**Hand-over after the visit to the regional hospital estates office**

They need a tracked duct cleaning robot: a tethered crawler that brushes dust loose in air-conditioning ducts and sucks it up from the floor. Their crews now cut open the ducts they can't reach by hand. The tender is for 150 robots a year.

**The work**
- Rectangular steel ducts, from 320 mm wide and 280 mm high. Brush floor and roof, in ducts up to 600 mm high. The side walls they blow down with an air lance.
- Brushes press on the roof with up to 20 N. Crews want to change to another type of brush on site.
- Drive at 5 m/min, climb 25 degrees, and cross 20 mm joints both ways.
- If the supply fails, the robot stays put on a slope and the brushes don't drop.
- The operator sees ahead, the brushes and the way back, in the dark.
- Fine dust and damp. The robot is wiped with disinfectant between buildings.

**What it plugs into**
- Their vacuum: 0.2 bar below atmosphere, with a 32 mm hose cuff.
- Our console, through a 15 m tether with a 12-pin GX20 plug: 12 V, 116 W rated, short peaks allowed.

**Tender terms**
- One person carries it: 11 kg at most.
- Tracks, bearings and seals must be catalogue sizes that any dealer can quote for.
- Tracks, brushes and the brush motor are changed on site with hand tools.

**Cost:** 2,800 euros to build, without console and tether.

**Our means:** we cut, fold, weld, turn, mill and print in house. Outside we have foundries, moulders, extruders, stampers, gear cutters, coaters, board assemblers and the usual component dealers.

---

## What the duct fixes

All sizes are in mm, with x forward and heights from the floor. The narrow duct limits the width, and the low duct limits what may stand up. The 600 mm roof sets the reach, and 20 N far ahead of the tracks tries to tip the robot. At 150 a year and 2,800 euros I avoid moulds and casting patterns.

| Choice | Taken | Rejected, and why |
|---|---|---|
| Raising the brushes | pivoted boom | Vertical mast: a brush of 160 radius needs its spindle at 440 or more. From a deck at 108 that is 332 up, with 172 free in the low duct, so it must telescope. |
| Boom drive | 400 N lead-screw ram | Worm motor at the pivot: the boom needs about 15 N m, and the track gearmotor gives 3. |
| Nozzle | floats 33 | Fixed: to clear the foot of a 25 degree slope it would hang 29 above the floor. |
| Tracks | double-sided timing belt | Chain with pads: special links, against the catalogue rule. |
| Hull | folded sheet | Casting: needs a pattern and machined faces. |

## Between two walls

The hull is 180 wide. Each track unit adds two 6 mm plates, 37 apart, which makes 278. The axle screws' heads bring it to 286, and the brush hubs to 290. That leaves 15 a side in the narrowest duct.

Both track units are one design, turned half round: the right one drives at the rear, the left one at the front. The suction tube starts at the left rear, where a second rear motor would stand in its way.

Each belt is an HTD 680-8M-30 on 38-tooth wheels, 188 apart. At 20 rpm it runs 38 × 8 × 20 = 6.1 m/min. I estimate 9.5 kg, so a 25 degree slope asks 39 N. Two motors at 3 N m on a 48.4 radius pull 124 N, which leaves 85 N for tether, hose and the brushes' 6 N of drag. The 200:1 worms hold the robot without current.

## Reaching the roof without tipping

The boom pivots at height 150 and works from 10 to 60 degrees. At 60, with the elbow straight, the spindle stands at 521 and the bristle tips reach 681. At 10 degrees the highest hard point, the camera hood, is at about 232.

The ram's lever is 68 at 10 degrees, 58 at 30 and 39 at 60, so 400 N gives 27, 23 and 15 N m. The worst load is at 10 degrees: 20 N × 0.444 m = 8.9 N m, plus about 6 for the arm's weight. The margin is thinnest at 60 with the elbow fully down: 20 N × 0.325 m = 6.5 N m, plus about 4 for weight, against 15; with the turn chosen below, the brushes' drag helps the ram.

Tipping is the real limit. I estimate the centre of mass 56 behind the front axles, with the spindle 253 ahead of them at 30 degrees and the elbow half down: 93 N × 56 / 253 = 20.6 N. Lower down it is less, about 17 N at 10 degrees. The brushes' drag on the roof, 0.3 of the load at a height of 454, can add to the tipping: 93 × 56 / (253 + 0.3 × 454) = 13 N. With the brushes free to turn either way, the lift would have to stop under 10 N, which gives up half the push. Ballast eats into the carrying weight, so I left it out.

Instead the board holds the brushes to the turn whose drag pushes the robot back, with their tops running forward. At 10 degrees, with the spindle 277 ahead of the front axles and the bristle tips at 302, the tail then lifts at 17 × 277 / (277 − 0.3 × 302) = 25 N, and at 30 degrees at 93 × 56 / (253 − 0.3 × 454) = 45 N. A current shunt on the brush motor stops the lift at 20 N of contact, and a tilt sensor has the boom let down if the tail still rises by 1 degree. As this leans on the drag, it has to be tested on slippery roofs too, over the boom's whole travel: at a friction of 0.2 the shunt would let the push rise to 30 N, but the tail lifts at 17 × 277 / (277 − 0.2 × 302) = 22 N.

## Elbow and twin-brush head

The elbow is set by hand, from straight to 20 degrees down. It carries about 12 N m with 20 N on the brushes. An M8 bolt tightened to 12 N m clamps with about 7,500 N. Two fibre washers of 7.1 mean radius then hold 2 × 7,500 × 0.25 × 0.0071 = 26.6 N m. Disc springs keep the clamp as the washers settle.

A 35 W planetary motor hangs under the forearm and turns the cross spindle through 1:1 mitre gears. The brushes need 20 N × 0.3 × 0.16 m = 0.96 N m, a little over 1 with gear losses. With its 16:1 gear the motor is rated 1.1 and peaks at 1.75. The head plugs into the motor mount by a spigot and two cone-point screws, so another brush can take its place.

## A nozzle that follows the floor

At the foot of a 25 degree slope the floor is 29 up at the nozzle's chin, so the nozzle has to rise 26. A 45 degree chin and rear ramps up to 22.5 carry it over joints both ways.

A tall window in its back stays over the suction tube through those 26. Full suction on that window pulls 30 × 46.5 × 0.02 = 28 N against the wall. A plain slide at 0.2 friction would drag 5.6 N, and the nozzle weighs about 2 N, so it would hang. Two miniature ball guides take that pull instead; that it falls freely past its felt wiper is to be tested.

## Materials and processes

| Pieces | Material | Process, and what it asks |
|---|---|---|
| Hull, deck, hangers, camera bracket | 304 sheet, 1.5 (bracket 3) | laser, folded (deck flat), hull TIG welded; bends with an inside radius of one thickness |
| Suction tube; hose port and nut | 304 | sawn box tube; turned |
| Track side plates | 6061, 6 thick | laser, then milled pockets and seats |
| Boom, knuckle, neck, pedestals, mounts, camera housings | 6061 | milled; pockets open to one side, with cutter radii |
| Forearm | 6063 box 40 × 20 × 3 | sawn, milled |
| Posts, bearing housings, lamp tubes, caps | 6061 | turned, drilled |
| Wheels, rollers, cable bridge | acetal | milled or turned |
| Shafts and pins; spindle | 303; 420 | turned; spindle hardened and ground |
| Nozzle | PA12 | powder printed; closed throat in one piece, no mould |
| Brush hubs | PP | turned, drilled for tufts |
| Gasket, wiper, windows | foam, felt, acrylic | laser cut |

Which disinfectant they use has to be asked: chlorine can pit stainless steel and the bare aluminium, and alcohol crazes the acrylic windows, which would then have to be glass. Motors, ram, belts, guides, gears, bearings, seals, cameras and lamps are bought.

## Current and leads

The tether's 12 pins go four to each pole and four to two twisted pairs, for control and picture. Four 5 A pins carry 20 A, against 14.7 A with every drive at its limit. The tether's 0.2 ohm costs 1.9 V at the rated 9.7 A, so the console's supply has to be set to 13.8 V to leave 11.9 V at the robot. One board in the hull feeds everything through keyed plugs.

Leads to the deck have a spare turn, so they are plugged in with the deck lifted clear; those that pass through it have split grommets. Two leads lie inside the boom. The brush motor's lead leaves between the ears, is clipped there, and hangs in a slack bow under the elbow.

## Building and opening it

The tub gets its nuts, tube and port first, then track frames, motors and belts, then board, nozzle and front camera. Boom, ram, lamps and rear camera are built onto the deck, which is plugged in and screwed down on its gasket. Forearm, head and brushes follow.

A belt comes off with its wheels once the outer plate is off and the idler slack. Each brush has one cross bolt. The brush motor comes out with its mount and head once its plug, one set screw and two screws are undone; with the head off, four more screws part it from the mount.

## Check against the brief

| Target | Verdict |
|---|---|
| Duct 320 × 280 | met: 290 wide, about 232 high with the boom down |
| Brush floor and roof, to 600 | reach met: at the roof 681, and 521 + 118 = 639 with the short tufts; at the floor the spindle comes down to about 88, with the boom at 10 degrees and the elbow fully down. Coverage missed on a single pass: the first tufts stand 71 from the middle, so a middle strip needs an offset pass. The narrowest duct has no room for that, so there the strip is missed. It needs a single brush across the middle, and how to carry and drive one where neck and gears now stand has to be worked out; the model lacks it, which holds up its release. |
| 20 N on the roof | met on estimate in a level duct, at a friction of 0.3: with the brushes held to their turn the tail lifts at 25 N with the boom at its lowest, and the shunt stops the lift at 20 N. With the brushes at rest, 20 N would lift the tail below about 28 degrees of boom with the elbow half down, so in ducts lower than about 440 (31 degrees and about 405 with it fully down), and in higher ones too when the robot backs and drags them along the roof; there the tilt sensor has to act. Guards and their thresholds to be tested, on slippery roofs too. Facing down a slope the tail lifts sooner; the push left there has to be worked out, and the lift's limit lowered to it |
| Change of brush type | missed so far: the head comes off at its spigot, but the other brushes to take its place are still to be designed |
| 5 m/min | met, 6.1 at rated speed |
| 25 degrees | torque met; grip on dusty steel to be tested, as it needs a friction of 0.47 even before the pull of tether and hose, which has to be measured and added |
| 20 mm joints | ramps reach 21.5 in front and 22.5 behind; to be tested |
| Holds without supply | worms and lead screw lock themselves; to be tested |
| Views in the dark | three infrared cameras, four lamps; to be tested |
| Dust, damp, disinfectant | to be tested |
| Vacuum, 32 mm cuff | cuff fits; pick-up to be tested, as the floor slot has about 2,100 mm² against the tube's 520 |
| 12 V, 116 W, GX20 | not shown: the rated loads take 9.7 A × 11.9 V = 115 W at the robot, with hardly any margin for an estimate, so the current is to be measured. The console then gives 9.7 × 13.8 = 134 W, and whether its 116 W count there or at the robot must be settled. Full brush pressure stays within the rated loads, at 3.6 × 1.01 / 1.1 = 3.3 A of the brush motor's 3.6. The console must be set to 13.8 V. |
| 11 kg | met on estimate: about 9.5, over my own budget of 8.65; to be weighed |
| Catalogue tracks, bearings, seals | bearings met; that dealers stock the seals, and the double-sided belt in this length, is to be confirmed |
| Hand tools | met: hex keys of 2 to 4 and a 7 mm spanner free tracks, brushes and brush motor |
| 2,800 euros | not costed: bought parts, outside work and our own hours have to be added up before release; folded sheet, bar stock, a printed nozzle and one track design for both sides serve it |

Two trade-offs remain. The 1.5 mm deck carries boom and ram, and how far it gives at full push is to be tested. With a 13.7:1 gear the brush motor would give 0.95 N m, and run slightly above its rating at full brush pressure; the 16:1 gear slows the brushes from 300 to 257 rpm and gives 0.95 × 16 / 13.7 = 1.1 N m. That is less than a tenth above what they need, so the motor's heat at 20 N is to be tested.

design.py (build123d, millimetres) builds the pieces and their assembly, and ends with product, the parts list, where each made piece names the folder of its shop programs. Its other words: bodies: what moves as one, the first standing still; joins: how the copies of a body hold; joints: a tree, each at 0 in the pose drawn; stops: copies that meet at the end of a range; loops: pins that close a linkage; couples: gears, screws, belts and cables; rolls: how it runs on the floor; cables: drawn only; order: each copy with the way it comes from, and how far; show: about six seconds of the product at work; along: threaded on before the wire is fixed; bends: pressed aside as the other moves; yearly: how many are made in a year; spec: the ratings, loads, sizes and flows of such a product; drives: what moves each axis; tools: tool points with their payload. Part 1 of 4:

FILE: design.py
"""Tracked duct cleaning robot: x forward, y left, z up, origin on the floor in the middle plane, below the line of the right drive wheel's axis.

The operator's console is a controller in a case of its own: the wiring ends at the tether socket.
"""

from math import acos, atan2, cos, degrees, hypot, pi, radians, sin, tan

from build123d import *


# Metric threads: pitch, clearance hole
PITCH = {2.5: 0.45, 3: 0.5, 4: 0.7, 5: 0.8, 6: 1.0}
CLEAR = {2.5: 2.9, 3: 3.4, 4: 4.5, 5: 5.5, 6: 6.6}
CLINCH = {3: (4.2, 6.3, 1.5), 4: (5.4, 7.9, 2), 5: (6.4, 8.7, 2)}  # self-clinching nuts, hardened for stainless sheet: hole, body, height
SINK = 2.24  # ISO 10642 head, in screw diameters
BEARINGS = {"6000": (10, 26, 8, 15.1), "6800": (10, 19, 5, 12.9), "608": (8, 22, 7, 12.5), "688": (8, 16, 5, 10.6)}  # bore, outside, width, inner ring
SEAT = {name: size[1] - 0.01 for name, size in BEARINGS.items()}  # N7
TIGHT = 0.009  # m5, under an inner ring that turns
LEAD_IN = 0.4
SEAL_OVER, LIP_UNDER, BUSH_OVER = 0.2, 0.4, 0.04  # as sold: a seal's rubber case and lip (DIN 3760), a sintered bush (ISO 2795)

# Hull
MID_X = 90  # the left track unit is the right one turned half round about this place
HULL_L, HULL_W, HULL_Z0, HULL_Z1, HULL_T = 240, 180, 24, 104.5, 1.5
HULL_X0, HULL_X1, HULL_Y = MID_X - HULL_L / 2, MID_X + HULL_L / 2, HULL_W / 2
SIDE_LIP, END_LIP, CORNER_GAP, LEDGE_PLAY = 16, 10, 0.5, 0.2  # the gasket's seat: returned edges along the sides, and a ledge across each end
MOTOR_SPIGOT = 17, 3.5  # a track motor's pilot goes through the hull into the bearing housing
SHEET_T, DECK_Z, DECK_R, DECK_PLAY, GASKET_T, DECK_SPACER_D = 1.5, 108, 4, 0.3, 3, 8
DECK_UNDER = DECK_Z - SHEET_T
DECK_GAP = DECK_UNDER - HULL_Z1  # the deck is screwed down on spacers, and squeezes its foam by a third
DECK_SCREWS = [(MID_X + i * 100, j * 80) for i in (-1, 1) for j in (-1, 1)]
SOCKET_AT, SOCKET_D, SOCKET_SEAL = (0, 81), 20, 0.8  # y, z of the GX20 tether socket; its 1 mm gasket as squeezed
CAP_AT = (-51, -12, 60)

# Suction: a straight tube from behind the nozzle to the hose port
PORT_AT, INLET_AT = (57, 65), (7, 65)  # y, z at the rear and at the front wall
DUCT_W, DUCT_H, DUCT_WALL, DUCT_R, DUCT_HOLE = 30, 20, 0.8, 2, (31.5, 20.4)  # box tube
PORT_D, PORT_BORE, PORT_L, PORT_THREAD, PORT_PITCH = 38, 32.4, 56, 16, 1.5  # takes a 32 mm hose cuff; M38 x 1.5
PORT_COLLAR, PORT_MOUTH = (48, 14), (37, 8)  # diameter, length
NUT_D, NUT_L, NUT_THREAD, NUT_DEPTH, NUT_START = 45, 27, 13, 17.5, 41
NOZZLE_W, NOZZLE_X0, NOZZLE_X1, NOZZLE_Z0, NOZZLE_Z1, NOZZLE_WALL = 266, 244, 284, 3, 60, 2
NOSE_Z, NOSE_R, CROWN_X, SHOULDER_R = 30, 12, 256, 8
STEP_Z, CHIN_ANGLE, HEEL_ANGLE = 22.5, 45, 55  # the rounded chin and heel are flattened to ramps that ride over a 22 mm step both ways
RAMP_W, RAMP_ANGLE, MOUTH_W, LANE_MOUTH_W, LIP_W = 178, 30, 10, 5, 1.5  # between the tracks there is room for a flatter ramp
THROAT_W, THROAT_Z1, THROAT_ROOM, THROAT_BACK, NOZZLE_GAP = 128, 55, 71, 4.5, 1
NOZZLE_LIFT = 33  # at the foot of a 30 degree slope the chin has to rise 31.6
# The nozzle's tall window stays over the tube's mouth as it rises, and a felt round it wipes the wall
WINDOW_Z, WIPER_W, WIPER_T, HUMP_W, HUMP_FLAT, HUMP_L = (28, 74.5), 4, 2, 40, 4, 28
# The nozzle rides on two MGN9C ball guides
GUIDE_Y, GUIDE_Z0, GUIDE, GUIDE_HOLES, GUIDE_SINK = 50, 24.5, (9, 63, 6.5), (38, 58, 78), 3.5  # rail: width, length, height
CARRIAGE_Z, CARRIAGE, CARRIAGE_UNDER, CARRIAGE_THREAD, RACE = 39.5, (20, 28.9, 10), 2, 3, (4.5, 1.6)  # race: height, width
CARRIAGE_HOLES = [(i * 7.5, j * 5) for i in (-1, 1) for j in (-1, 1)]
BLOCK, BLOCK_SINK, BLOCK_THREAD, BLOCK_PLAY = (24, 19, 12), 6.5, 8, 0.4
NOZZLE_SINK, STOP_Y, STOP_Z, STOP_SLOT = (8.4, 2.5), 35, 48, (8, 2.5)

# Track unit. Places across the robot are distances from its middle plane; heights count from the axles.
BELT_PITCH, BELT_TEETH, WHEEL_TEETH, BELT_W = 8, 85, 38, 30  # HTD 680-8M-30, double sided
PITCH_R = WHEEL_TEETH * BELT_PITCH / (2 * pi)
WHEELBASE = (BELT_TEETH - WHEEL_TEETH) * BELT_PITCH / 2
AXLE_Z, BELT_BACK = 52.5, 1.4
TOOTH_R, TOOTH_H, TOOTH_ROOT_R = 2.59, 3.38, 0.76  # HTD 8M belt tooth
PLATE_T, PLATE_L, PLATE_TOP, PLATE_LOW, PLATE_END_R, PLATE_R, PLATE_ROOT_R, PLATE_RAMP = 6, 180, 57, -45, 35, 8, 4, 12
POST_D, POST_L, POST_THREAD = 10, 37, 9.5
INNER_FACE = HULL_Y + PLATE_T
OUTER_FACE = INNER_FACE + POST_L
POSTS = [(MID_X + i * 40, j * 34.5) for j in (-1, 1) for i in (-1, 1)]
SLOT_X, SLOT_L, SLOT_W = 185, 34, 6.4
NOTCH_W, NOTCH_X = 7, 212  # seat of the tension screw's head
HANDLE_TOP, HANDLE_W, HANDLE_FOOT = 88, 94, 120
GRIP_W, GRIP_TOP, GRIP_ENDS, GRIP_LOW, GRIP_R = 88, 77, 62, 55, 6  # the slot's lower edge is bowed
PLATE_WINDOWS = [(67, 0, 72, 50), (143, 0, 36, 50), (MID_X, 39, 60, 16)]  # x, height, length, width
PLATE_POCKETS, POCKET_DEPTH, POCKET_R = [(MID_X, 5, 60, 92), (36, 0, 40, 52), (143, 0, 38, 52)], 4, 7
HULL_BOLTS = [(114, -15), (114, 15), (178, 18)]
MOTOR_BOLTS = [(i * 14, j * 14) for i in (-1, 1) for j in (-1, 1)]  # the gearmotor's four M4
PLATE_EYE = 16.5
WHEEL_D, WHEEL_W, FLANGE_D, FLANGE_T, RIM_D, WEB, RIM_STEP = 95.4, 33, 99, 2, 76, (13, 18), (86, 1)
# A second flange is screwed to each wheel's inboard side, so that the belt is guided both ways and stays 3 mm off the plates
FLANGE_BORE, FLANGE_PILOT, FLANGE_PCD, FLANGE_THREAD, FLANGE_GAP = 72, 1.5, 82, 9, 1
FLANGE_SCREWS = [(i * FLANGE_PCD / 2, j * FLANGE_PCD / 2) for i, j in ((1, 0), (0, 1), (-1, 0), (0, -1))]
GROOVE_D, GROOVE_DEPTH, TIP_R = 5.5, 3.6, 0.8  # HTD 8M tooth space
GROOVE_R = (WHEEL_D + GROOVE_D) / 2 - GROOVE_DEPTH
WHEEL_AT = INNER_FACE + FLANGE_GAP + FLANGE_T
BELT_AT = WHEEL_AT + (WHEEL_W - FLANGE_T - BELT_W) / 2
DRIVE_HUB, DRIVE_HUB_D, WHEEL_SEAT, KEY_W, KEY_L, KEY_SINK, KEYWAY_TO = (8.5, 29.5), 28, 12, 4, 18, 2.5, 7.8  # DIN 6885 key
IDLER_HUB, IDLER_HUB_D, IDLER_EYE = (1.5, 29.5), 36, 21
SPACER_L, SPACER_D, SPACER_NOSE = 4.5, 18, 12.8
ROLLER_D, ROLLER_L = 19.8, 36.4
AXLE_L, AXLE_FLATS, AXLE_SHOULDERS = 48.6, 6, 36.8
HOUSING_D, HOUSING_T, HOUSING_BOSS, HOUSING_H, HOUSING_PILOT, HOUSING_STEP, O_RING_ROOM = 50, 4, 32, 9.5, 28, 22, 1.4
SHAFT_START, STUB_D, STUB_L, STUB_FLAT, COLLAR_D, SHAFT_THREAD = 68, 8, 20.6, 3, 15, 12.5
GEARBOX, GEARBOX_BACK, CAN_D, CAN_L, CAN_UP, QUILL_D = (58, 40, 33), 20, 31, 57, 4.5, 14  # a worm gearmotor of the 58 x 40 class

# Lamps and cameras
TUBE_D, TUBE_WALL, TUBE_L, TUBE_X, TUBE_Y, TUBE_EYE = 46, 2.5, 152, 1, 64, 13
LAMP_D, LAMP_L, LAMP_SCREW, LENS_D = 42, 28, 16, 34
CAMERA_D, CAMERA_L, WINDOW_D, WINDOW_T = 16, 17, 19, 1.5
HOUSING_DEPTH, CAMERA_SINK = 22, (6, 6)  # counterbore: diameter, depth
FRONT_BOX, FRONT_AT, FRONT_SCREWS = (50, 24), (54, 100), (18, -5)
FRONT_LEAD, FRONT_GROOVE = (FRONT_AT[0], 94), (12, 2)  # y, z of the grommet behind the camera, and its room in the housing
REAR_BOX, REAR_AT, REAR_SCREWS, REAR_BEVEL, REAR_GROOVE = (48, 37), (-14.5, 151.5), (14.5, 0), 6, 4.5
BRACKET_W, BRACKET_T, BRACKET_TOP, BRACKET_TOE, BRACKET_WINDOW = 40, 3, 160, 14, (16, 124, -3)  # window: width, top, front
BRACKET_SCREWS = [(6, -8), (6, 8)]
# The grommets are split, and go round a lead after its plug has passed the hole; they seal it and take its pull
GROMMET_HOLE, GROMMET_LIP, GROMMET_BORE, GROMMET_COLLAR, WIDE_HOLE, WIDE_BORE = 8, 1.5, 2.7, 4, 12, 3.7
BRUSH_GROMMET, GROMMETS = (23, -6.5), [(21, 7), (-14, 0), (TUBE_X + TUBE_L / 2, -TUBE_Y), (TUBE_X + TUBE_L / 2, TUBE_Y)]
LAMP_SCREWS = [(TUBE_X + x, j * TUBE_Y) for j in (-1, 1) for x in (LAMP_SCREW, TUBE_L - LAMP_SCREW)]

# Boom: x along it from the pivot, z across
PIVOT_X, PIVOT_Z, BOOM_ANGLE, BOOM_RANGE = 19, 150, 30, (10, 60)
BOOM_W, BOOM_TOP, BOOM_LOW, BOOM_END, BOOM_CHIN, BOOM_R, BOOM_HEEL, BOOM_WALL, BOOM_BLEND = 40, 32, -12, 100, 96, 18, 5, 4, 20
BOOM_POCKET, BOOM_POCKET_R, BOOM_AXIS = (12, 92), 6, 10  # hollow from below
BOOM_PLAY, BOOM_MOUTH = 0.1, (26, 84)  # a side, for the bridge in the bare hollow, and where its edges have a lead-in
# The elbow carries 6 N m, and 12 with 20 N on the brushes. Its M8 bolt at 12 N m holds 26 N m on two fibre washers between bare faces.
# Two disc springs, each pressed in by 0.35, keep that hold as the washers settle.
ELBOW_X, ELBOW_ANGLE, ELBOW_DOWN, ELBOW_HOLE = 127, -10, -20, 8.1
FRICTION_T, FRICTION_SEAT, DISC_SPRING = 1.5, (20.2, 0.5), (8.4, 18, 2, 2.25)  # DIN 6796: bore, outside, thickness, height as fitted
EARS_W, EARS_GAP, EARS_R, EARS_LOW, EARS_ROOT_R = 28, 11, 11, -5, 5.5
BOSS_X = 119  # the leads' way between the ears ends here, and they are one solid round the bolt
# The lift pin sits in a reamed hole through both walls, which fixes the boom's travel
PIN_X, PIN_D, PIN_THREAD, PIN_WASHER = 73, 8, 10.5, (4.3, 12, 1)  # ISO 7093 washer: bore, outside, thickness
BOOM_SLOT, BOOM_SLOT_W = (45, 66), 7
SPARE_SCREWS, SPARE_THREAD, BOOM_DRAIN = [(9, 21), (94, 14)], 7.2, (85, 8, 2.5)  # on the right flank; the drain: x, z, diameter
BRIDGE_X, BRIDGE_T, BRIDGE_SCREWS, BRIDGE_LOW, BRIDGE_NOTCH = 32, 8, (7, 16), 3, (6, 7)
BRUSH_LEAD_D, LEAD_CLIP_X, LEAD_CLIP_Y, LEAD_CLIP, LEAD_CLIP_THREAD = 4, 125, (-2.5, 5), (8, 0.8), 6.5  # y of lead and screw; width, thickness
PIVOT_D, PIVOT_L, BUSH_D, BUSH_L, BUSH_FLANGE = 8, 60, 10, 10, (15, 1)
PEDESTAL_T, PEDESTAL_Y, PEDESTAL_HOLE, PEDESTAL_PITCH, PEDESTAL_THREAD = 18, 21.2, 9.3, 20, 11
HANGER_X, HANGER_Y, HANGER_EDGE, HANGER_WEB, HANGER_R, STUD_X = (0, 120), 14.5, 39, 14, 9, 110
HANGER_HOLES_Y = PEDESTAL_Y + PEDESTAL_T / 2
PEDESTAL_SCREWS = [(PIVOT_X + i * PEDESTAL_PITCH / 2, j * HANGER_HOLES_Y) for j in (-1, 1) for i in (-1, 1)]
ANCHOR_X, ANCHOR_Z, ANCHOR_D, ANCHOR_HOLE, ANCHOR_L, CLIP_GROOVE = 77, 36, 6, 6.1, 37, (5, 0.75)
RAM_D, RAM_L, ROD_D, ROD_L, EYE_D, RAM_W = 18, 120, 10, 100, 16, 28
BOOT_X, BOOT_SLOT, BOOT_WALL, BOOT_NECK = 74, (42, 23), 1.2, (17, 22, 5)  # neck: bore, outside, height
BOOT_FOLDS, FOLD_PITCH, FOLD_DEPTH = 3, 6, 4.5
HOOD_X, HOOD_TOP, HOOD_W, HOOD_BEVEL, HOOD_AXIS, HOOD_SKIRT = (108, 147), 57, 44, 12, 39, (134, 14, 41)  # skirt: start, tip, width inside
HOOD_LOW = BOOM_AXIS + EARS_R
HOOD_BORE, HOOD_LEAD, HOOD_SCREWS, HOOD_THREAD = 34, (117, 8), (113, 9.8), 7

# Forearm: x along it from the elbow
ARM_W, ARM_H, ARM_WALL, ARM_X, ARM_OPEN = 40, 20, 3, (21, 209), 150
CROTCH_X, FORK_PLAY, FORK_FLARE, SLIT_END = 12, 0.1, (7, 1), 38  # the slit lets the bolt close the fork's play
PLUG_END, PLUG_PLAY, GROOVE_W, GROOVE_LOW = 78, 0.3, 11, -3  # the play takes up the tube's tolerance, and is filled with epoxy behind the slit
PLUG_SCREWS, BAR_SCREWS, BAR_BOLTS, SIDE_SCREW_Z, SIDE_THREAD = (44, 70), (158, 203), (163, 190), -3, 6.2
ARM_DRAINS, ARM_EYES = [(25, -4, 3), (131, 0, 4)], (4, 3)  # place, diameter; the eyes stand over the left bar screws
BAR_X0, BAR_T, BAR_END_Y, BAR_END_THREAD = 153, 8, 5, 8
BAR_W, BAR_SEAT = 34.1, 34.5  # the tube's open end is milled to width; the play takes four coats
HEAD_Z = -40  # the brush motor's axis
MOTOR_D, MOTOR_PILOT, MOTOR_PCD, MOTOR_SHAFT = 42, 25, 35, (8, 22, 3)  # shaft: diameter, length, flat
MOTOR_STACK = (7, 20, 16, 61, 15)  # output flange, ring gear, input flange, can, end cap
# The motor has no lead of its own: an M8 socket (IEC 61076-2-104) stands on its back, and passes the clamp with it
MOTOR_SOCKET_UP, MOTOR_SOCKET, MOTOR_PLUG = 13, (8, 9, 6), (10, 12, 30)  # socket: thread, length, screwed in; plug: diameter, nut, length
CLAMP_X, CLAMP_T, CLAMP_D, CLAMP_TOP, CLAMP_R, CLAMP_DROP, CLAMP_PLAY = 102, 10, 49, 3, 3, 1.5, 0.35
MOUNT_T, MOUNT_D, MOUNT_TOP, MOUNT_R, MOUNT_SINK, MOUNT_EAR_T, LOCK_AT = 14, 46, 4, 5, (7.5, 4.5), 8, 8

# Twin-brush head: x along it from the motor mount's face. It comes off by its spigot; the single brush that takes its place is left out.
NECK_W, NECK_L, SPIGOT_L = 34, 115, 11.5
DIMPLE, LOCK_DRAW, LOCK_L, LOCK_TIP = (5.6, 2, 3.2), 0.3, 14, 2  # the lock screws' cones bear off centre, and draw the neck's face onto the mount
SPINDLE_X, NECK_BORE, NECK_MOUTH, CROSS_BORE = 96, 14, 22, 26
NECK_POCKET, NECK_WALL, NECK_POCKET_R, COVER_T = (4, 66), 3, 6.5, 1  # hollow from below, under a cover
GEAR_M, GEAR_Z, GEAR_FACE, GEAR_BACK, GEAR_TOE, GEAR_HUB, GEAR_SCREW = 1, 20, 5, 20, 6.6, 16, 16  # mitre gears
COUPLING_D, COUPLING_X, SOCKET_PLAY, RELIEF_D, FLAT = 13, (-6, 11.5), 0.02, 3, 3.5
CAP_SPIGOT, CAP_T, CAP_BOSS, CAP_H, CAP_BOLT, CAP_THREAD, CAP_R = 5, 4, 28, 17, 12.5, 7, 3
SPINDLE_D, SPINDLE_L, SLEEVE_D, CROSS_HOLE, HUB_FIT = 8, 150, 10.8, 4.1, 8.05
HUB_AT, HUB_L, HUB_D, HUB_R, HUB_NECK, HUB_NECK_L, HUB_BOLT, HUB_FLAT = 38, 107, 38, 6, 22, 16, 8, 9.5
TUFT_D, TUFT_DEPTH, TUFTS_A_ROW, FIRST_ROW, ROW_PITCH = 4.5, 7, 12, 33, 12
SHORT_ROWS, SHORT_R, LONG_ROWS, LONG_R = (0, 1, 4, 5), 118, (2, 3), 160

# Controller board
BOARD, BOARD_AT, BOARD_T, STANDOFF_L = (100, 66), (148, -39), 1.6, 8
BOARD_HOLES = [(i * (BOARD[0] / 2 - 4), j * (BOARD[1] / 2 - 4)) for i in (-1, 1) for j in (-1, 1)]
BOARD_Z = HULL_Z0 + STANDOFF_L
VH, XH, PH, ZH = (3.96, 8.5, 16.5, 3.9), (2.5, 5.8, 9.8, 4.9), (2, 4.5, 8, 3.9), (1.5, 3.5, 5.6, 3)  # JST plugs, mated: pitch, depth, height, length of the ends
XT60 = 7.2, 8.2, 24, 8.4
SUPPLY_PLUG, FUSE_AT, FUSE_PINS = (-44, 4), (-34.5, 5.4), (3.4, 9.92)
POWER_PLUGS = {"right track": (-26, 27), "brush": (-9, 27), "lift": (8, 27), "left track": (25, 27)}
SIGNAL_PLUG = (-21, -28)
CAMERA_PLUGS = {"rear": (16, -29), "boom": (26, -29), "front": (36, -29)}
LAMP_PLUGS = {"right": (-36, -28), "left": (-45, -20)}

UP, DOWN = (Align.CENTER, Align.CENTER, Align.MIN), (Align.CENTER, Align.CENTER, Align.MAX)
X, Y, Z = Vector(1, 0, 0), Vector(0, 1, 0), Vector(0, 0, 1)


# ---------------------------------------------------------------- features


def on(point, normal):
    """A place on a face, with z out of it."""
    return Plane(origin=point, z_dir=normal).location


def bore(d, depth, lead_in=0):
    Cylinder(d / 2, depth, align=DOWN, mode=Mode.SUBTRACT)
    if lead_in:
        Cone(d / 2, d / 2 + lead_in, lead_in, align=DOWN, mode=Mode.SUBTRACT)


def core_depth(d, depth):
    return depth + 2 * PITCH[d]


def tapped(d, depth):
    """A blind thread, with the tap drill running on below it."""
    bore(d, depth)
    bore(d - PITCH[d], core_depth(d, depth))


def countersunk(d, depth):
    bore(CLEAR[d], depth, (SINK * d - CLEAR[d]) / 2)


def counterbored(d, depth, head, sink):
    bore(CLEAR[d], depth)
    bore(head, sink)


def contour(steps, inside=False, edge=LEAD_IN):
    """The (diameter, z) corners along steps of (diameter, from, to), with a lead-in on every edge that stands out."""
    way, corners = -1 if inside else 1, []
    for k, (d, z0, z1) in enumerate(steps):
        for z, into, other in ((z0, 1, steps[k - 1:k]), (z1, -1, steps[k + 1:k + 2])):
            rise = way * (d - other[0][0]) / 2 if other else 3 * edge
            c = min(edge, rise / 3) if d and rise >= 0.5 else 0
            corners += [(d - 2 * way * c, z), (d, z + into * c)][::into] if c else [(d, z)]
    return corners


def half_section(outside, inside=None):
    """The half section of a round piece from its (diameter, z) corners."""
    inside = inside or [(0, outside[0][1]), (0, outside[-1][1])]
    with BuildSketch(Plane.XZ) as section:
        with BuildLine():
            Polyline([(d / 2, z) for d, z in outside + inside[::-1]], close=True)
        make_face()
    return section.sketch


def bent_strip(plane, corners, t):
    """The section of sheet along the corners of its middle line, bent at an inside radius of one thickness."""
    with BuildSketch(plane) as section:
        with BuildLine() as middle:
            FilletPolyline(corners, radius=1.5 * t)
        trace(middle.line, line_width=t)
    return section.sketch


def corners_at(sketch, *places):
    return [min(sketch.vertices(), key=lambda v: hypot(v.X - x, v.Y - y)) for x, y in places]


# ---------------------------------------------------------------- hull and suction

SIDE_HOLES = [(0, 0, MOTOR_SPIGOT[0] + 0.3), *((x, h, CLEAR[4]) for x, h in MOTOR_BOLTS), *((x, h, CLINCH[5][0]) for x, h in HULL_BOLTS)]
REAR_HOLES = [(*SOCKET_AT, SOCKET_D + 0.3)]
GUIDE_SCREWS, STOP_SCREWS = [(j * GUIDE_Y, z) for j in (-1, 1) for z in GUIDE_HOLES], [(j * STOP_Y, STOP_Z) for j in (-1, 1)]
FRONT_NUTS = [(FRONT_AT[0] + i * FRONT_SCREWS[0], FRONT_AT[1] + FRONT_SCREWS[1]) for i in (-1, 1)] + GUIDE_SCREWS + STOP_SCREWS
FRONT_HOLES = [(*FRONT_LEAD, GROMMET_HOLE), *((y, z, CLINCH[3][0]) for y, z in FRONT_NUTS)]
STANDOFFS = [(BOARD_AT[0] + x, BOARD_AT[1] + y) for x, y in BOARD_HOLES]
END_WALL_W = HULL_W - 2 * (HULL_T + CORNER_GAP)


def make_hull():
    """A folded tub; its corners are TIG welded and ground."""
    t, bend = HULL_T, 2 * HULL_T
    y, x, low, high = HULL_Y - t / 2, HULL_L / 2 - t / 2, HULL_Z0 + t / 2, HULL_Z1 - t / 2
    middle, wall_h = (HULL_Z0 + HULL_Z1) / 2, HULL_Z1 - HULL_Z0 - 2 * bend
    across = bent_strip(Plane.YZ.offset(MID_X), [(SIDE_LIP - HULL_Y, high), (-y, high), (-y, low), (y, low), (y, high), (HULL_Y - SIDE_LIP, high)], t)
    ends = bent_strip(Plane.XZ, [(MID_X - x, middle), (MID_X - x, low), (MID_X + x, low), (MID_X + x, middle)], t)
    with BuildPart() as hull:
        extrude(across, HULL_L / 2 - bend, both=True)
        extrude(ends, HULL_Y - bend, both=True)
        with Locations((MID_X, -y, middle), (MID_X, y, middle)):
            Box(HULL_L, t, wall_h)
        with Locations((MID_X - x, 0, middle + t), (MID_X + x, 0, middle + t)):
            Box(t, END_WALL_W, wall_h + bend)
        for hole_x, h, d in SIDE_HOLES:
            with Locations(on((hole_x, -HULL_Y, AXLE_Z + h), -Y), on((2 * MID_X - hole_x, HULL_Y, AXLE_Z + h), Y)):
                bore(d, t)
        for wall, normal, duct, holes in ((HULL_X0, -X, PORT_AT, REAR_HOLES), (HULL_X1, X, INLET_AT, FRONT_HOLES)):
            with BuildSketch(Plane((wall, *duct), Y, normal)):
                RectangleRounded(*DUCT_HOLE, DUCT_R)
            extrude(amount=-t, mode=Mode.SUBTRACT)
            for hole_y, z, d in holes:
                with Locations(on((wall, hole_y, z), normal)):
                    bore(d, t)
        with Locations(*[(*at, HULL_Z1) for at in DECK_SCREWS]):
            bore(CLINCH[4][0], t)
        with Locations(*[(*at, HULL_Z0 + t) for at in STANDOFFS]):
            bore(CLINCH[3][0], t)
    return hull.part


def make_end_ledge():
    """Is welded in flush between the side lips; its edge on the end wall is x = 0."""
    with BuildPart() as ledge:
        with BuildSketch():
            Rectangle(END_LIP - HULL_T, 2 * (HULL_Y - SIDE_LIP - LEDGE_PLAY), align=(Align.MIN, Align.CENTER))
        extrude(amount=-HULL_T)
    return ledge.part


DUCT_RUN = Vector(HULL_X1, *INLET_AT) - Vector(HULL_X0, *PORT_AT)
DUCT_MITRE = degrees(acos(HULL_L / DUCT_RUN.length))


def make_suction_tube():
    """Its mitred ends lie flush with the hull's walls, and are welded all round; it opens into nozzle and hose port."""
    with BuildPart() as tube:
        with BuildSketch(Plane.YZ.offset(-DUCT_W)):
            RectangleRounded(DUCT_W, DUCT_H, DUCT_R)
            RectangleRounded(DUCT_W - 2 * DUCT_WALL, DUCT_H - 2 * DUCT_WALL, DUCT_R - DUCT_WALL, mode=Mode.SUBTRACT)
        extrude(amount=DUCT_RUN.length + 2 * DUCT_W)
        normal = X.rotate(Axis.Z, -DUCT_MITRE)
        split(bisect_by=Plane((0, 0, 0), z_dir=normal), keep=Keep.TOP)
        split(bisect_by=Plane((DUCT_RUN.length, 0, 0), z_dir=normal), keep=Keep.BOTTOM)
    return tube.part


PORT = (contour([(PORT_COLLAR[0], 0, PORT_COLLAR[1]), (PORT_D, PORT_COLLAR[1], PORT_L)]),
        [(PORT_MOUTH[0], 0), (PORT_BORE, PORT_MOUTH[1]), *contour([(PORT_BORE, 0, PORT_L)], True)[2:]])
HOSE_NUT = contour([(NUT_D, 0, NUT_L)], edge=1), contour([(PORT_D, 0, NUT_THREAD), (PORT_D + 0.5, NUT_THREAD, NUT_DEPTH), (PORT_BORE, NUT_DEPTH, NUT_L)], True)


def make_hose_port():
    """Its collar covers the box tube's end, and funnels it into the round bore."""
    with BuildPart() as port:
        revolve(half_section(*PORT), Axis.Z)
    return port.part


def make_hose_nut():
    """Squeezes an O-ring onto the hose's cuff."""
    with BuildPart() as nut:
        revolve(half_section(*HOSE_NUT), Axis.Z)
    return nut.part


RAMP_NORMAL = Vector(sin(radians(CHIN_ANGLE)), -cos(radians(CHIN_ANGLE)))
NOSE = Vector(NOZZLE_X1 - NOSE_R, NOSE_Z)
RAMP_TOP = NOSE + RAMP_NORMAL * NOSE_R
CHIN_X = RAMP_TOP.X - (RAMP_TOP.Y - NOZZLE_Z0) / tan(radians(CHIN_ANGLE))
HEEL_X = NOZZLE_X0 + (STEP_Z - NOZZLE_Z0) / tan(radians(HEEL_ANGLE))
RAMP_FOOT = CHIN_X - MOUTH_W - 2 * LIP_W
RAMP_X = RAMP_FOOT - (STEP_Z - NOZZLE_Z0) / tan(radians(RAMP_ANGLE))
NOZZLE_BACK, BLOCK_X = HULL_X1 + NOZZLE_GAP, HULL_X1 + CARRIAGE[2]
WIPER_AT, AIR_WINDOW = (INLET_AT[0], sum(WINDOW_Z) / 2), (DUCT_W, WINDOW_Z[1] - WINDOW_Z[0])
WIPER = AIR_WINDOW[0] + 2 * WIPER_W, AIR_WINDOW[1] + 2 * WIPER_W
NOZZLE_SCREWS = [(BLOCK_X + BLOCK[2] / 2, j * GUIDE_Y) for j in (-1, 1)]


def nozzle_section(wall=0):
    """The bar's section, or that of the room in it."""
    with BuildSketch(Plane.XZ) as section:
        with BuildLine():
            shoulder = (NOZZLE_X0 + SHOULDER_R, NOZZLE_Z1), (NOZZLE_X0, NOZZLE_Z1 - SHOULDER_R)
            Line((CROWN_X, NOZZLE_Z1), shoulder[0])
            RadiusArc(*shoulder, -SHOULDER_R)
            Polyline(shoulder[1], (NOZZLE_X0, STEP_Z), (HEEL_X, NOZZLE_Z0), (CHIN_X, NOZZLE_Z0), RAMP_TOP)
            RadiusArc(RAMP_TOP, (NOZZLE_X1, NOSE_Z), -NOSE_R)
            Spline((NOZZLE_X1, NOSE_Z), (CROWN_X, NOZZLE_Z1), tangents=[(0, 1), (-1, 0)])
        make_face()
        if wall:
            offset(amount=-wall, kind=Kind.INTERSECTION)
    return section.sketch


def throat_room(rear, top=THROAT_Z1):
    """The room over the ramp, from so far back into the bar."""
    floor = lambda x: (x, NOZZLE_Z0 + (RAMP_FOOT - x) * tan(radians(RAMP_ANGLE)) + NOZZLE_WALL / cos(radians(RAMP_ANGLE)))
    roof, front = top - NOZZLE_WALL, CHIN_X - LIP_W
    with BuildSketch(Plane.XZ) as section:
        Polygon(floor(rear), floor(RAMP_FOOT), (front, floor(RAMP_FOOT)[1]), (front, roof), (rear, roof), align=None)
    return section.sketch


def hump_section(wall=0):
    top, inside = WINDOW_Z[1] + WIPER_W + 1, wall * 2 ** 0.5
    with BuildSketch(Plane.XZ) as section:
        with BuildLine():
            slope = (NOZZLE_BACK + HUMP_L, THROAT_Z1 - inside), (NOZZLE_BACK + HUMP_FLAT, top - inside)
            Polyline((NOZZLE_BACK, THROAT_Z1 - inside), *slope, (NOZZLE_BACK, top - inside), close=True)
        make_face()
        if wall:
            with Locations((NOZZLE_BACK, THROAT_Z1)):
                Rectangle(2 * THROAT_BACK, 2 * top, mode=Mode.SUBTRACT)
    return section.sketch


def make_nozzle():
    """A bar with a slot toward the floor; the throat behind it sits on the guides' blocks."""
    wall, socket_end = NOZZLE_WALL, BLOCK_X + BLOCK[2]
    with BuildPart() as nozzle:
        extrude(nozzle_section(), NOZZLE_W / 2, both=True)
        fillet([e for e in nozzle.edges() if abs(abs(e.center().Y) - NOZZLE_W / 2) < 0.01], 1.5)
        with BuildSketch(Plane.XZ):
            Polygon((RAMP_X, STEP_Z), (RAMP_FOOT, NOZZLE_Z0), (HEEL_X, NOZZLE_Z0), (NOZZLE_X0, STEP_Z), align=None)
        extrude(amount=RAMP_W / 2, both=True)
        with Locations((NOZZLE_BACK, 0, STEP_Z)):
            Box(NOZZLE_X0 + wall - NOZZLE_BACK, THROAT_W, THROAT_Z1 - STEP_Z, align=(Align.MIN, Align.CENTER, Align.MIN))
        extrude(Pos(0, INLET_AT[0]) * hump_section(), HUMP_W / 2, both=True)
        for room, width in ((nozzle_section(wall), NOZZLE_W - 2 * wall), (throat_room(NOZZLE_BACK + THROAT_BACK), THROAT_ROOM),
                            (throat_room(socket_end + wall), THROAT_W - 2 * wall), (throat_room(BLOCK_X + 2 * wall, STEP_Z), RAMP_W - 2 * wall),
                            (Pos(0, INLET_AT[0]) * hump_section(wall), HUMP_W - 2 * wall)):
            extrude(room, width / 2, both=True, mode=Mode.SUBTRACT)
        with BuildSketch(Plane.XY.offset(NOZZLE_Z0)):
            for width, length in ((MOUTH_W, RAMP_W), (LANE_MOUTH_W, NOZZLE_W)):
                with Locations((CHIN_X - LIP_W - width / 2, 0)):
                    SlotOverall(length - 4 * wall, width, rotation=90)
        extrude(amount=STEP_Z - NOZZLE_Z0, mode=Mode.SUBTRACT)
        for size, depth in ((WIPER, WIPER_T - NOZZLE_GAP), (AIR_WINDOW, THROAT_BACK)):
            with BuildSketch(Plane.YZ.offset(NOZZLE_BACK)):
                with Locations(WIPER_AT):
                    RectangleRounded(*size, DUCT_R)
            extrude(amount=depth, mode=Mode.SUBTRACT)
        with BuildSketch(Plane.YZ.offset(NOZZLE_BACK)):  # the slots' ends rest on the stop screws' heads
            with Locations(*[(y, z + 2.75 - THROAT_Z1 / 2) for y, z in STOP_SCREWS]):
                SlotOverall(THROAT_Z1, STOP_SLOT[0], rotation=90)
        extrude(amount=STOP_SLOT[1], mode=Mode.SUBTRACT)
        with Locations(*[(HULL_X1, j * GUIDE_Y, CARRIAGE_Z) for j in (-1, 1)]):
            Box(2 * (CARRIAGE[2] + BLOCK_PLAY), CARRIAGE[0] + 2 * BLOCK_PLAY, 2 * THROAT_Z1, mode=Mode.SUBTRACT)
            with Locations((0, 0, -BLOCK_PLAY / 2)):
                Box(2 * (socket_end - HULL_X1), BLOCK[0] + 2 * BLOCK_PLAY, BLOCK[1] + BLOCK_PLAY, mode=Mode.SUBTRACT)
        with Locations(*[(*at, THROAT_Z1) for at in NOZZLE_SCREWS]):
            counterbored(4, THROAT_Z1 - CARRIAGE_Z, *NOZZLE_SINK)
    return nozzle.part


def make_nozzle_wiper():
    with BuildPart() as wiper:
        with BuildSketch():
            RectangleRounded(WIPER[0] - 0.4, WIPER[1] - 0.4, DUCT_R)
            RectangleRounded(*AIR_WINDOW, DUCT_R, mode=Mode.SUBTRACT)
        extrude(amount=WIPER_T)
    return wiper.part


def rail_section(play=0):
    """With a race in each flank, in which the carriage's balls hold."""
    width, _, height = GUIDE
    with BuildSketch(Plane.XZ) as section:
        Rectangle(width + 2 * play, height + play, align=(Align.CENTER, Align.MIN))
        with Locations((-width / 2, RACE[0]), (width / 2, RACE[0])):
            Rectangle(RACE[1] - 2 * play, RACE[1] - 2 * play, mode=Mode.SUBTRACT)
    return section.sketch


def make_guide_rail():
    """Lies on the wall with y up, as its carriage and block do."""
    _, length, height = GUIDE
    with BuildPart() as rail:
        extrude(Pos(0, GUIDE_Z0 - CARRIAGE_Z) * rail_section(), length, dir=Y)
        with Locations(*[(0, z - CARRIAGE_Z, height) for z in GUIDE_HOLES]):
            counterbored(3, height, 6, GUIDE_SINK)
    return rail.part


def make_guide_carriage():
    width, length, height = CARRIAGE
    with BuildPart() as carriage:
        with Locations((0, 0, CARRIAGE_UNDER)):
            Box(width, length, height - CARRIAGE_UNDER, align=UP)
        extrude(rail_section(0.03), length, both=True, mode=Mode.SUBTRACT)
        with Locations(*[(*at, height) for at in CARRIAGE_HOLES]):
            bore(3, CARRIAGE_THREAD)
    return carriage.part


def make_nozzle_block():
    """Is screwed to a carriage from the front, and takes the nozzle's screw from above."""
    width, height, depth = BLOCK
    with BuildPart() as block:
        with BuildSketch():
            RectangleRounded(width, height, 1)
        extrude(amount=depth)
        with Locations(*[(*at, depth) for at in CARRIAGE_HOLES]):
            counterbored(3, depth, 6, BLOCK_SINK)
        with Locations(on((0, height / 2, depth / 2), Y)):
            tapped(4, BLOCK_THREAD)
    return block.part


def make_deck():
    with BuildPart() as deck:
        with BuildSketch():
            with Locations((MID_X, 0)):
                RectangleRounded(HULL_L - 2 * DECK_PLAY, HULL_W - 1, DECK_R)
            with Locations((BOOT_X, 0)):
                SlotOverall(*BOOT_SLOT, mode=Mode.SUBTRACT)
        extrude(amount=-SHEET_T)
        for places, d in ((DECK_SCREWS + LAMP_SCREWS, CLEAR[4]), (PEDESTAL_SCREWS, CLEAR[5]), (BRACKET_SCREWS, CLEAR[3]), (GROMMETS, GROMMET_HOLE),
                          ([BRUSH_GROMMET], WIDE_HOLE), ([(STUD_X, -HANGER_HOLES_Y), (STUD_X, HANGER_HOLES_Y)], 4)):
            with Locations(*places):
                bore(d, SHEET_T)
    return deck.part


def make_deck_gasket():
    with BuildPart() as gasket:
        with BuildSketch():
            with Locations((MID_X, 0)):
                RectangleRounded(HULL_L, HULL_W - 4, DECK_R)
                RectangleRounded(HULL_L - 2 * END_LIP, HULL_W - 2 * SIDE_LIP, DECK_R, mode=Mode.SUBTRACT)
            with Locations(*DECK_SCREWS):
                Circle(DECK_SPACER_D / 2, mode=Mode.SUBTRACT)
        extrude(amount=GASKET_T)
    return gasket.part


# ---------------------------------------------------------------- track unit


def plate_outline():
    """The shape that both side plates share, about the drive axle."""
    with BuildSketch() as outline:
        top, low = [(PLATE_L, PLATE_TOP), (0, PLATE_TOP)], [(PLATE_RAMP, PLATE_LOW), (PLATE_L - PLATE_RAMP, PLATE_LOW)]
        Polygon(*top, (0, -PLATE_END_R), *low, (PLATE_L, -PLATE_END_R), align=None)
        with Locations((0, 0), (PLATE_L, 0)):
            Circle(PLATE_END_R)
        fillet(corners_at(outline, *top, *low, (0, -PLATE_END_R), (PLATE_L, -PLATE_END_R)), PLATE_R)
        fillet(corners_at(outline, (0, PLATE_END_R), (PLATE_L, PLATE_END_R)), PLATE_ROOT_R)
        with Locations((SLOT_X, 0)):
            SlotOverall(SLOT_L, SLOT_W, mode=Mode.SUBTRACT)
        with Locations((NOTCH_X + NOTCH_W / 2, 0)):
            Rectangle(NOTCH_W, NOTCH_W, mode=Mode.SUBTRACT)
    return outline.sketch


TENSION_HOLE = NOTCH_X - SLOT_X - SLOT_L / 2 + 2


def make_outer_plate():
    with BuildPart() as plate:
        extrude(plate_outline(), PLATE_T)
        with BuildSketch():
            for x, h, length, width in PLATE_POCKETS:
                with Locations((x, h)):
                    RectangleRounded(length, width, POCKET_R)
        extrude(amount=POCKET_DEPTH, mode=Mode.SUBTRACT)
        with Locations(on((0, 0, 0), -Z)):
            bore(SEAT["6800"], BEARINGS["6800"][2], LEAD_IN)
            bore(PLATE_EYE, PLATE_T)
        with Locations(*[(*at, PLATE_T) for at in POSTS]):
            countersunk(4, PLATE_T)
        with Locations(on((NOTCH_X, 0, PLATE_T / 2), X)):
            bore(CLEAR[3], TENSION_HOLE)
    return plate.part


def grip():
    with BuildSketch() as slot:
        with BuildLine():
            ends = [(MID_X + i * GRIP_W / 2, GRIP_ENDS) for i in (-1, 1)]
            ThreePointArc(ends[0], (MID_X, GRIP_LOW), ends[1])
            Polyline(ends[1], (ends[1][0], GRIP_TOP), (ends[0][0], GRIP_TOP), ends[0])
        make_face()
        fillet(slot.vertices(), GRIP_R)
    return slot.sketch


def make_inner_plate():
    """Carries the drive, and rises into a carrying handle."""
    with BuildPart() as plate:
        with BuildSketch() as outline:
            add(plate_outline())
            foot = [(MID_X + i * HANDLE_FOOT / 2, PLATE_TOP) for i in (-1, 1)]
            top = [(MID_X + i * HANDLE_W / 2, HANDLE_TOP) for i in (1, -1)]
            Polygon(*foot, *top, align=None)
            fillet(corners_at(outline, *foot, *top), PLATE_R)
            add(grip(), mode=Mode.SUBTRACT)
            for x, h, length, width in PLATE_WINDOWS:
                with Locations((x, h)):
                    RectangleRounded(length, width, POCKET_R, mode=Mode.SUBTRACT)
        extrude(amount=PLATE_T)
        with Locations((0, 0, PLATE_T)):
            bore(HOUSING_PILOT, PLATE_T, LEAD_IN)
        for places, d in ((MOTOR_BOLTS, 4), (HULL_BOLTS, 5)):
            with Locations(*[(*at, PLATE_T) for at in places]):
                bore(CLEAR[d], PLATE_T)
        with Locations(*[on((*at, 0), -Z) for at in POSTS]):
            countersunk(4, PLATE_T)
        with Locations(on((NOTCH_X, 0, PLATE_T / 2), X)):
            bore(CLEAR[3], TENSION_HOLE)
    return plate.part


POST = contour([(POST_D - 0.1, 0, POST_L)])
ROLLER = contour([(ROLLER_D, 0, ROLLER_L)]), contour([(POST_D, 0, ROLLER_L)], True)
SPACER = contour([(SPACER_D, 0, SPACER_L - 1), (SPACER_NOSE, SPACER_L - 1, SPACER_L)], edge=0.2), contour([(10.1, 0, SPACER_L)], True, 0.3)


def make_post():
    with BuildPart() as post:
        revolve(half_section(POST), Axis.Z)
        with Locations((0, 0, POST_L), on((0, 0, 0), -Z)):
            tapped(4, POST_THREAD)
    return post.part


def make_roller():
    with BuildPart() as roller:
        revolve(half_section(*ROLLER), Axis.Z)
    return roller.part


def make_wheel_spacer():
    with BuildPart() as spacer:
        revolve(half_section(*SPACER), Axis.Z)
    return spacer.part


def wheel_teeth():
    with BuildSketch() as teeth:
        Circle(WHEEL_D / 2)
        with PolarLocations(GROOVE_R, WHEEL_TEETH):
            Circle(GROOVE_D / 2, mode=Mode.SUBTRACT)
        fillet([v for v in teeth.vertices() if hypot(v.X, v.Y) > WHEEL_D / 2 - 0.01], TIP_R)
    return teeth.sketch


def wheel(hub, hub_d, inside):
    """A toothed rim with a flange on the outside and threads for the inboard one, a web and a hub."""
    step = WHEEL_W - RIM_STEP[1]
    rim = [(RIM_D, WEB[0]), (RIM_D, 0), (RIM_STEP[0], 0), (RIM_STEP[0], WHEEL_W - FLANGE_T), (FLANGE_D, WHEEL_W - FLANGE_T), (FLANGE_D, WHEEL_W),
           (RIM_STEP[0], WHEEL_W), (RIM_STEP[0], step), (RIM_D, step), (RIM_D, WEB[1])]
    with BuildPart() as body:
        revolve(half_section([(hub_d, hub[0]), (hub_d, WEB[0]), *rim, (hub_d, WEB[1]), (hub_d, hub[1])], inside), Axis.Z)
        with BuildSketch():
            add(wheel_teeth())
            Circle(RIM_D / 2, mode=Mode.SUBTRACT)
        extrude(amount=WHEEL_W - FLANGE_T)
        with Locations(on((0, 0, 0), -Z)):
            bore(RIM_D, LEAD_IN, LEAD_IN)
        with Locations(*[on((*at, 0), -Z) for at in FLANGE_SCREWS]):
            tapped(2.5, FLANGE_THREAD)
    return body.part


FLANGE = ([(FLANGE_D, -FLANGE_T), *contour([(FLANGE_D, -FLANGE_T, 0), (RIM_D - 0.2, 0, FLANGE_PILOT)])[2:]],
          [(FLANGE_BORE, -FLANGE_T), *contour([(FLANGE_BORE, -FLANGE_T, FLANGE_PILOT)], True)[2:]])


def make_wheel_flange():
    """Its pilot centres it in the wheel's rim; the face that guides the belt is z = 0."""
    with BuildPart() as flange:
        revolve(half_section(*FLANGE), Axis.Z)
        with Locations(*[on((*at, -FLANGE_T), -Z) for at in FLANGE_SCREWS]):
            countersunk(2.5, FLANGE_T)
    return flange.part


DRIVE_BORE = contour([(WHEEL_SEAT, *DRIVE_HUB)], True)
IDLER_SEATS = IDLER_HUB[0] + BEARINGS["6000"][2], IDLER_HUB[1] - BEARINGS["6000"][2]
IDLER_SEAT = BEARINGS["6000"][1] - 0.08  # tighter in acetal
IDLER_BORE = contour([(IDLER_SEAT, IDLER_HUB[0], IDLER_SEATS[0]), (IDLER_EYE, *IDLER_SEATS), (IDLER_SEAT, IDLER_SEATS[1], IDLER_HUB[1])], True)


def make_drive_wheel():
    with BuildPart() as drive:
        add(wheel(DRIVE_HUB, DRIVE_HUB_D, DRIVE_BORE))
        with Locations((KEYWAY_TO / 2, 0, 0)):
            Box(KEYWAY_TO, KEY_W, WHEEL_W, align=UP, mode=Mode.SUBTRACT)
    return drive.part


def make_idler_wheel():
    return wheel(IDLER_HUB, IDLER_HUB_D, IDLER_BORE)


HOUSING_SEAT = HOUSING_H - BEARINGS["6000"][2]
SEAL_SEAT = MOTOR_SPIGOT[1] - HULL_T + 0.2 - PLATE_T
HOUSING = (contour([(HOUSING_STEP, 0.2 - PLATE_T, O_RING_ROOM - PLATE_T), (HOUSING_PILOT - 0.04, O_RING_ROOM - PLATE_T, 0), (HOUSING_D, 0, HOUSING_T),
                    (HOUSING_BOSS, HOUSING_T, HOUSING_H)], edge=0.3),
           contour([(MOTOR_SPIGOT[0], 0.2 - PLATE_T, SEAL_SEAT), (19, SEAL_SEAT, HOUSING_SEAT), (SEAT["6000"], HOUSING_SEAT, HOUSING_H)], True, 0.3))


def make_bearing_housing():
    """Holds the lip seal and the inner bearing, and centres the motor; an O-ring on its step seals it to the hull."""
    with BuildPart() as housing:
        revolve(half_section(*HOUSING), Axis.Z)
        with Locations(*[(*at, HOUSING_T) for at in MOTOR_BOLTS]):
            bore(CLEAR[4], HOUSING_T)
    return housing.part


SHAFT_COLLAR = INNER_FACE + HOUSING_H - SHAFT_START, WHEEL_AT + DRIVE_HUB[0] - 0.15 - SHAFT_START
SEAT_END = WHEEL_AT + DRIVE_HUB[1] - SHAFT_START  # the end screw clamps bearing and spacer on this shoulder; the acetal hub floats on its key
SHAFT_L = OUTER_FACE + BEARINGS["6800"][2] - 0.2 - SHAFT_START
KEY_AT = (SHAFT_COLLAR[1] + SEAT_END) / 2
SHAFT_SEAT, SEAL_LAND = SHAFT_COLLAR[0] - BEARINGS["6000"][2], 9.9  # the bearing passes free over the seal's land
DRIVE_SHAFT = contour([(STUB_D - 0.04, 0, STUB_L), (SEAL_LAND, STUB_L, SHAFT_SEAT), (10 + TIGHT, SHAFT_SEAT, SHAFT_COLLAR[0]), (COLLAR_D, *SHAFT_COLLAR),
                       (WHEEL_SEAT - 0.04, SHAFT_COLLAR[1], SEAT_END), (9.99, SEAT_END, SHAFT_L)])


def make_drive_shaft():
    with BuildPart() as shaft:
        revolve(half_section(DRIVE_SHAFT), Axis.Z)
        with Locations((STUB_FLAT + 1, 0, 0)):
            Box(2, STUB_D, STUB_L - 0.5, align=UP, mode=Mode.SUBTRACT)
        with BuildSketch(Plane.YZ.offset(WHEEL_SEAT / 2 - KEY_SINK)):
            with Locations((0, KEY_AT)):
                SlotOverall(KEY_L, KEY_W, rotation=90)
        extrude(amount=KEY_SINK, mode=Mode.SUBTRACT)
        with Locations((0, 0, SHAFT_L)):
            tapped(6, SHAFT_THREAD)
    return shaft.part


AXLE = contour([(9.99, -AXLE_L / 2, AXLE_L / 2)])
AXLE_HOLE = (POST_L + PLATE_T) / 2


def make_idler_axle():
    """Its flats slide in the plates' slots, drawn by the two tension screws."""
    with BuildPart() as axle:
        revolve(half_section(AXLE), Axis.Z)
        with Locations(*[(0, j * (AXLE_FLATS + 4) / 2, k * (AXLE_SHOULDERS + 10) / 2) for j in (-1, 1) for k in (-1, 1)]):
            Box(10, 4, 10, mode=Mode.SUBTRACT)
        with Locations(*[on((5, 0, k * AXLE_HOLE), X) for k in (-1, 1)]):
            bore(3, 10)
    return axle.part

def belt_places():
    """Where the belt's teeth lie on its pitch line, from the back of the drive wheel; x of each points outward."""
    half, places = pi * PITCH_R, []
    for k in range(BELT_TEETH):
        run = (k * BELT_PITCH + half / 2) % (BELT_TEETH * BELT_PITCH)
        back, run = divmod(run, half + WHEELBASE)
        turn = 90 + 180 * back + degrees(min(run, half) / PITCH_R)
        x = WHEELBASE * back + max(run - half, 0) * (1 - 2 * back)
        places.append(Pos(x, 0) * Rot(0, 0, turn) * Pos((WHEEL_D + BELT_BACK) / 2, 0))
    return places


def make_track():
    with BuildPart() as track:
        with BuildSketch() as side:
            with Locations((WHEELBASE / 2, 0)):
                SlotCenterToCenter(WHEELBASE, WHEEL_D + 2 * BELT_BACK)
                SlotCenterToCenter(WHEELBASE, WHEEL_D, mode=Mode.SUBTRACT)
            with Locations(*belt_places()):
                with GridLocations(BELT_BACK + 2 * (TOOTH_H - TOOTH_R), 0, 2, 1):
                    Circle(TOOTH_R)
            out = lambda v: hypot(v.X - min(max(v.X, 0), WHEELBASE), v.Y) - WHEEL_D / 2
            fillet([v for v in side.vertices() if -0.01 < out(v) < BELT_BACK + 0.01 and min(abs(v.X), abs(v.X - WHEELBASE)) > 0.01], TOOTH_ROOT_R)
        extrude(amount=BELT_W)
    return track.part


CAN_X = GEARBOX[0] - GEARBOX_BACK


def make_track_motor():
    """Its mounting face is z = 0."""
    length, width, depth = GEARBOX
    with BuildPart() as motor:
        with BuildSketch():
            with Locations((length / 2 - GEARBOX_BACK, 0)):
                RectangleRounded(length, width, 5)
        extrude(amount=-depth)
        with Locations(on((CAN_X - 4, CAN_UP, -depth / 2), X)):
            Cylinder(CAN_D / 2 - 0.1, CAN_L + 4, align=UP)
        revolve(half_section(contour([(MOTOR_SPIGOT[0] - 0.02, -1, MOTOR_SPIGOT[1])])), Axis.Z)
        with Locations((0, 0, MOTOR_SPIGOT[1])):
            bore(QUILL_D + 0.1, MOTOR_SPIGOT[1] + depth - 4)
        with Locations(*MOTOR_BOLTS):
            bore(4, 11)
    return motor.part


def make_track_motor_output():
    """The worm wheel's hollow shaft, with a D bore."""
    with BuildPart() as quill:
        with BuildSketch(Plane.XY.offset(-0.3)):
            Circle(STUB_D / 2)
            with Locations((STUB_FLAT + 1.02, 0)):
                Rectangle(2, STUB_D, mode=Mode.SUBTRACT)
        Cylinder(QUILL_D / 2, GEARBOX[2] - 4.1, align=DOWN)
        bore(STUB_D + 3, 1)
        extrude(amount=-24, mode=Mode.SUBTRACT)
    return quill.part


def make_key():
    with BuildPart() as key:
        with BuildSketch(Plane.YZ):
            SlotOverall(KEY_L, KEY_W, rotation=90)
        extrude(amount=KEY_W)
    return key.part


# ---------------------------------------------------------------- lamps and cameras

LAMP_SEAT, SEAT_L = LAMP_D + 0.1, LAMP_L + 1  # bored, since the drawn bore strays too far
LAMP_TUBE = (contour([(TUBE_D, 0, TUBE_L)]),
             contour([(LAMP_SEAT, 0, SEAT_L), (TUBE_D - 2 * TUBE_WALL, SEAT_L, TUBE_L - SEAT_L), (LAMP_SEAT, TUBE_L - SEAT_L, TUBE_L)], True))


def make_lamp_tube():
    """Its holes face +x, toward the deck."""
    with BuildPart() as tube:
        revolve(half_section(*LAMP_TUBE), Axis.Z)
        for z, d in ((LAMP_SCREW, CLEAR[4]), (TUBE_L / 2, TUBE_EYE), (TUBE_L - LAMP_SCREW, CLEAR[4])):
            with Locations(on((TUBE_D / 2, 0, z), X)):
                bore(d, 3 * TUBE_WALL)
    return tube.part


def make_lamp():
    with BuildPart() as lamp:
        revolve(half_section(contour([(24, -LAMP_L - 4, -LAMP_L), (LAMP_D, -LAMP_L, 0)], edge=0.6)), Axis.Z)
        bore(LENS_D, 4, 1)
        with Locations(on((LAMP_D / 2, 0, -LAMP_SCREW), X)):
            bore(4, 10)
    return lamp.part


def make_lamp_lens():
    with BuildPart() as lens:
        Cylinder(LENS_D / 2, 2.5, align=UP)
        with PolarLocations(9, 3):
            Cone(6, 4, 3.7, align=UP)
    return lens.part


def make_camera():
    """Its face is z = 0, with the lens in a ring of infrared diodes."""
    with BuildPart() as camera:
        Cylinder(CAMERA_D / 2 - 0.03, CAMERA_L, align=DOWN)
        Cone(2, 3.5, 1.5, align=DOWN, mode=Mode.SUBTRACT)
        with PolarLocations(5.7, 6):
            bore(2.4, 0.8)
    return camera.part


def make_camera_window():
    with BuildPart() as window:
        Cylinder(WINDOW_D / 2 - 0.15, WINDOW_T, align=UP)
    return window.part


def camera_seat(depth):
    bore(CAMERA_D, depth)
    bore(WINDOW_D, WINDOW_T, LEAD_IN)


def make_front_camera_housing():
    with BuildPart() as housing:
        with BuildSketch():
            RectangleRounded(*FRONT_BOX, 2)
        extrude(amount=HOUSING_DEPTH)
        with Locations((0, 0, HOUSING_DEPTH)):
            camera_seat(HOUSING_DEPTH)
        with Locations(*[(i * FRONT_SCREWS[0], FRONT_SCREWS[1], HOUSING_DEPTH) for i in (-1, 1)]):
            counterbored(3, HOUSING_DEPTH, *CAMERA_SINK)
        with Locations((0, -FRONT_BOX[1] / 4, 0)):
            Box(FRONT_GROOVE[0], FRONT_BOX[1] / 2, FRONT_GROOVE[1], align=UP, mode=Mode.SUBTRACT)
    return housing.part


def make_rear_camera_housing():
    with BuildPart() as housing:
        Box(*REAR_BOX, HOUSING_DEPTH, align=UP)
        chamfer(housing.edges().group_by(Axis.Z)[-1], REAR_BEVEL)
        with Locations((0, 0, HOUSING_DEPTH)):
            camera_seat(HOUSING_DEPTH)
        with Locations(*[(i * REAR_SCREWS[0], REAR_SCREWS[1], HOUSING_DEPTH) for i in (-1, 1)]):
            counterbored(3, HOUSING_DEPTH, *CAMERA_SINK)
        with Locations((0, -REAR_BOX[1] / 4, 0)):  # groove for the lead
            Box(REAR_GROOVE, REAR_BOX[1] / 2, REAR_GROOVE, align=UP, mode=Mode.SUBTRACT)
    return housing.part


def make_camera_bracket():
    x, z = REAR_AT[0] + BRACKET_T / 2, DECK_Z + BRACKET_T / 2
    width, top, front = BRACKET_WINDOW
    with BuildPart() as bracket:
        extrude(bent_strip(Plane.XZ, [(x, BRACKET_TOP), (x, z), (BRACKET_TOE, z)], BRACKET_T), BRACKET_W / 2, both=True)
        with Locations((REAR_AT[0], 0, DECK_Z)):
            Box(2 * (front - REAR_AT[0]), width, top - DECK_Z, align=UP, mode=Mode.SUBTRACT)
        with Locations(*[on((REAR_AT[0], i * REAR_SCREWS[0], REAR_AT[1]), -X) for i in (-1, 1)], *[(*at, DECK_Z + BRACKET_T) for at in BRACKET_SCREWS]):
            bore(3, BRACKET_T)
    return bracket.part


def make_camera_hood():
    """Sits on the boom's ears; its skirts straddle the knuckle."""
    (x0, x1), (skirt, tip, between) = HOOD_X, HOOD_SKIRT
    with BuildPart() as hood:
        with BuildSketch(Plane.XZ) as side:
            Polygon((x0, HOOD_LOW), (skirt, HOOD_LOW), (x1, tip), (x1, HOOD_TOP), (x0 + HOOD_BEVEL, HOOD_TOP), (x0, HOOD_TOP - HOOD_BEVEL), align=None)
            fillet(corners_at(side, (x0 + HOOD_BEVEL, HOOD_TOP), (x0, HOOD_TOP - HOOD_BEVEL)), 5)
            fillet(corners_at(side, (x1, HOOD_TOP), (x1, tip)), 2)
            fillet(corners_at(side, (skirt, HOOD_LOW)), 10)
        extrude(amount=HOOD_W / 2, both=True)
        with Locations((x1, 0, HOOD_LOW)):
            Box(x1 - x0, between, HOOD_LOW - tip, align=DOWN, mode=Mode.SUBTRACT)
        with Locations(on((x1, 0, HOOD_AXIS), X)):
            camera_seat(HOOD_BORE)
        with Locations(on((HOOD_LEAD[0], 0, HOOD_LOW), -Z)):
            bore(HOOD_LEAD[1], HOOD_AXIS - HOOD_LOW)
        with Locations(*[on((HOOD_SCREWS[0], j * HOOD_SCREWS[1], HOOD_LOW), -Z) for j in (-1, 1)]):
            tapped(3, HOOD_THREAD)
    return hood.part


# ---------------------------------------------------------------- lift and boom

PEDESTAL_H = PIVOT_Z - DECK_Z
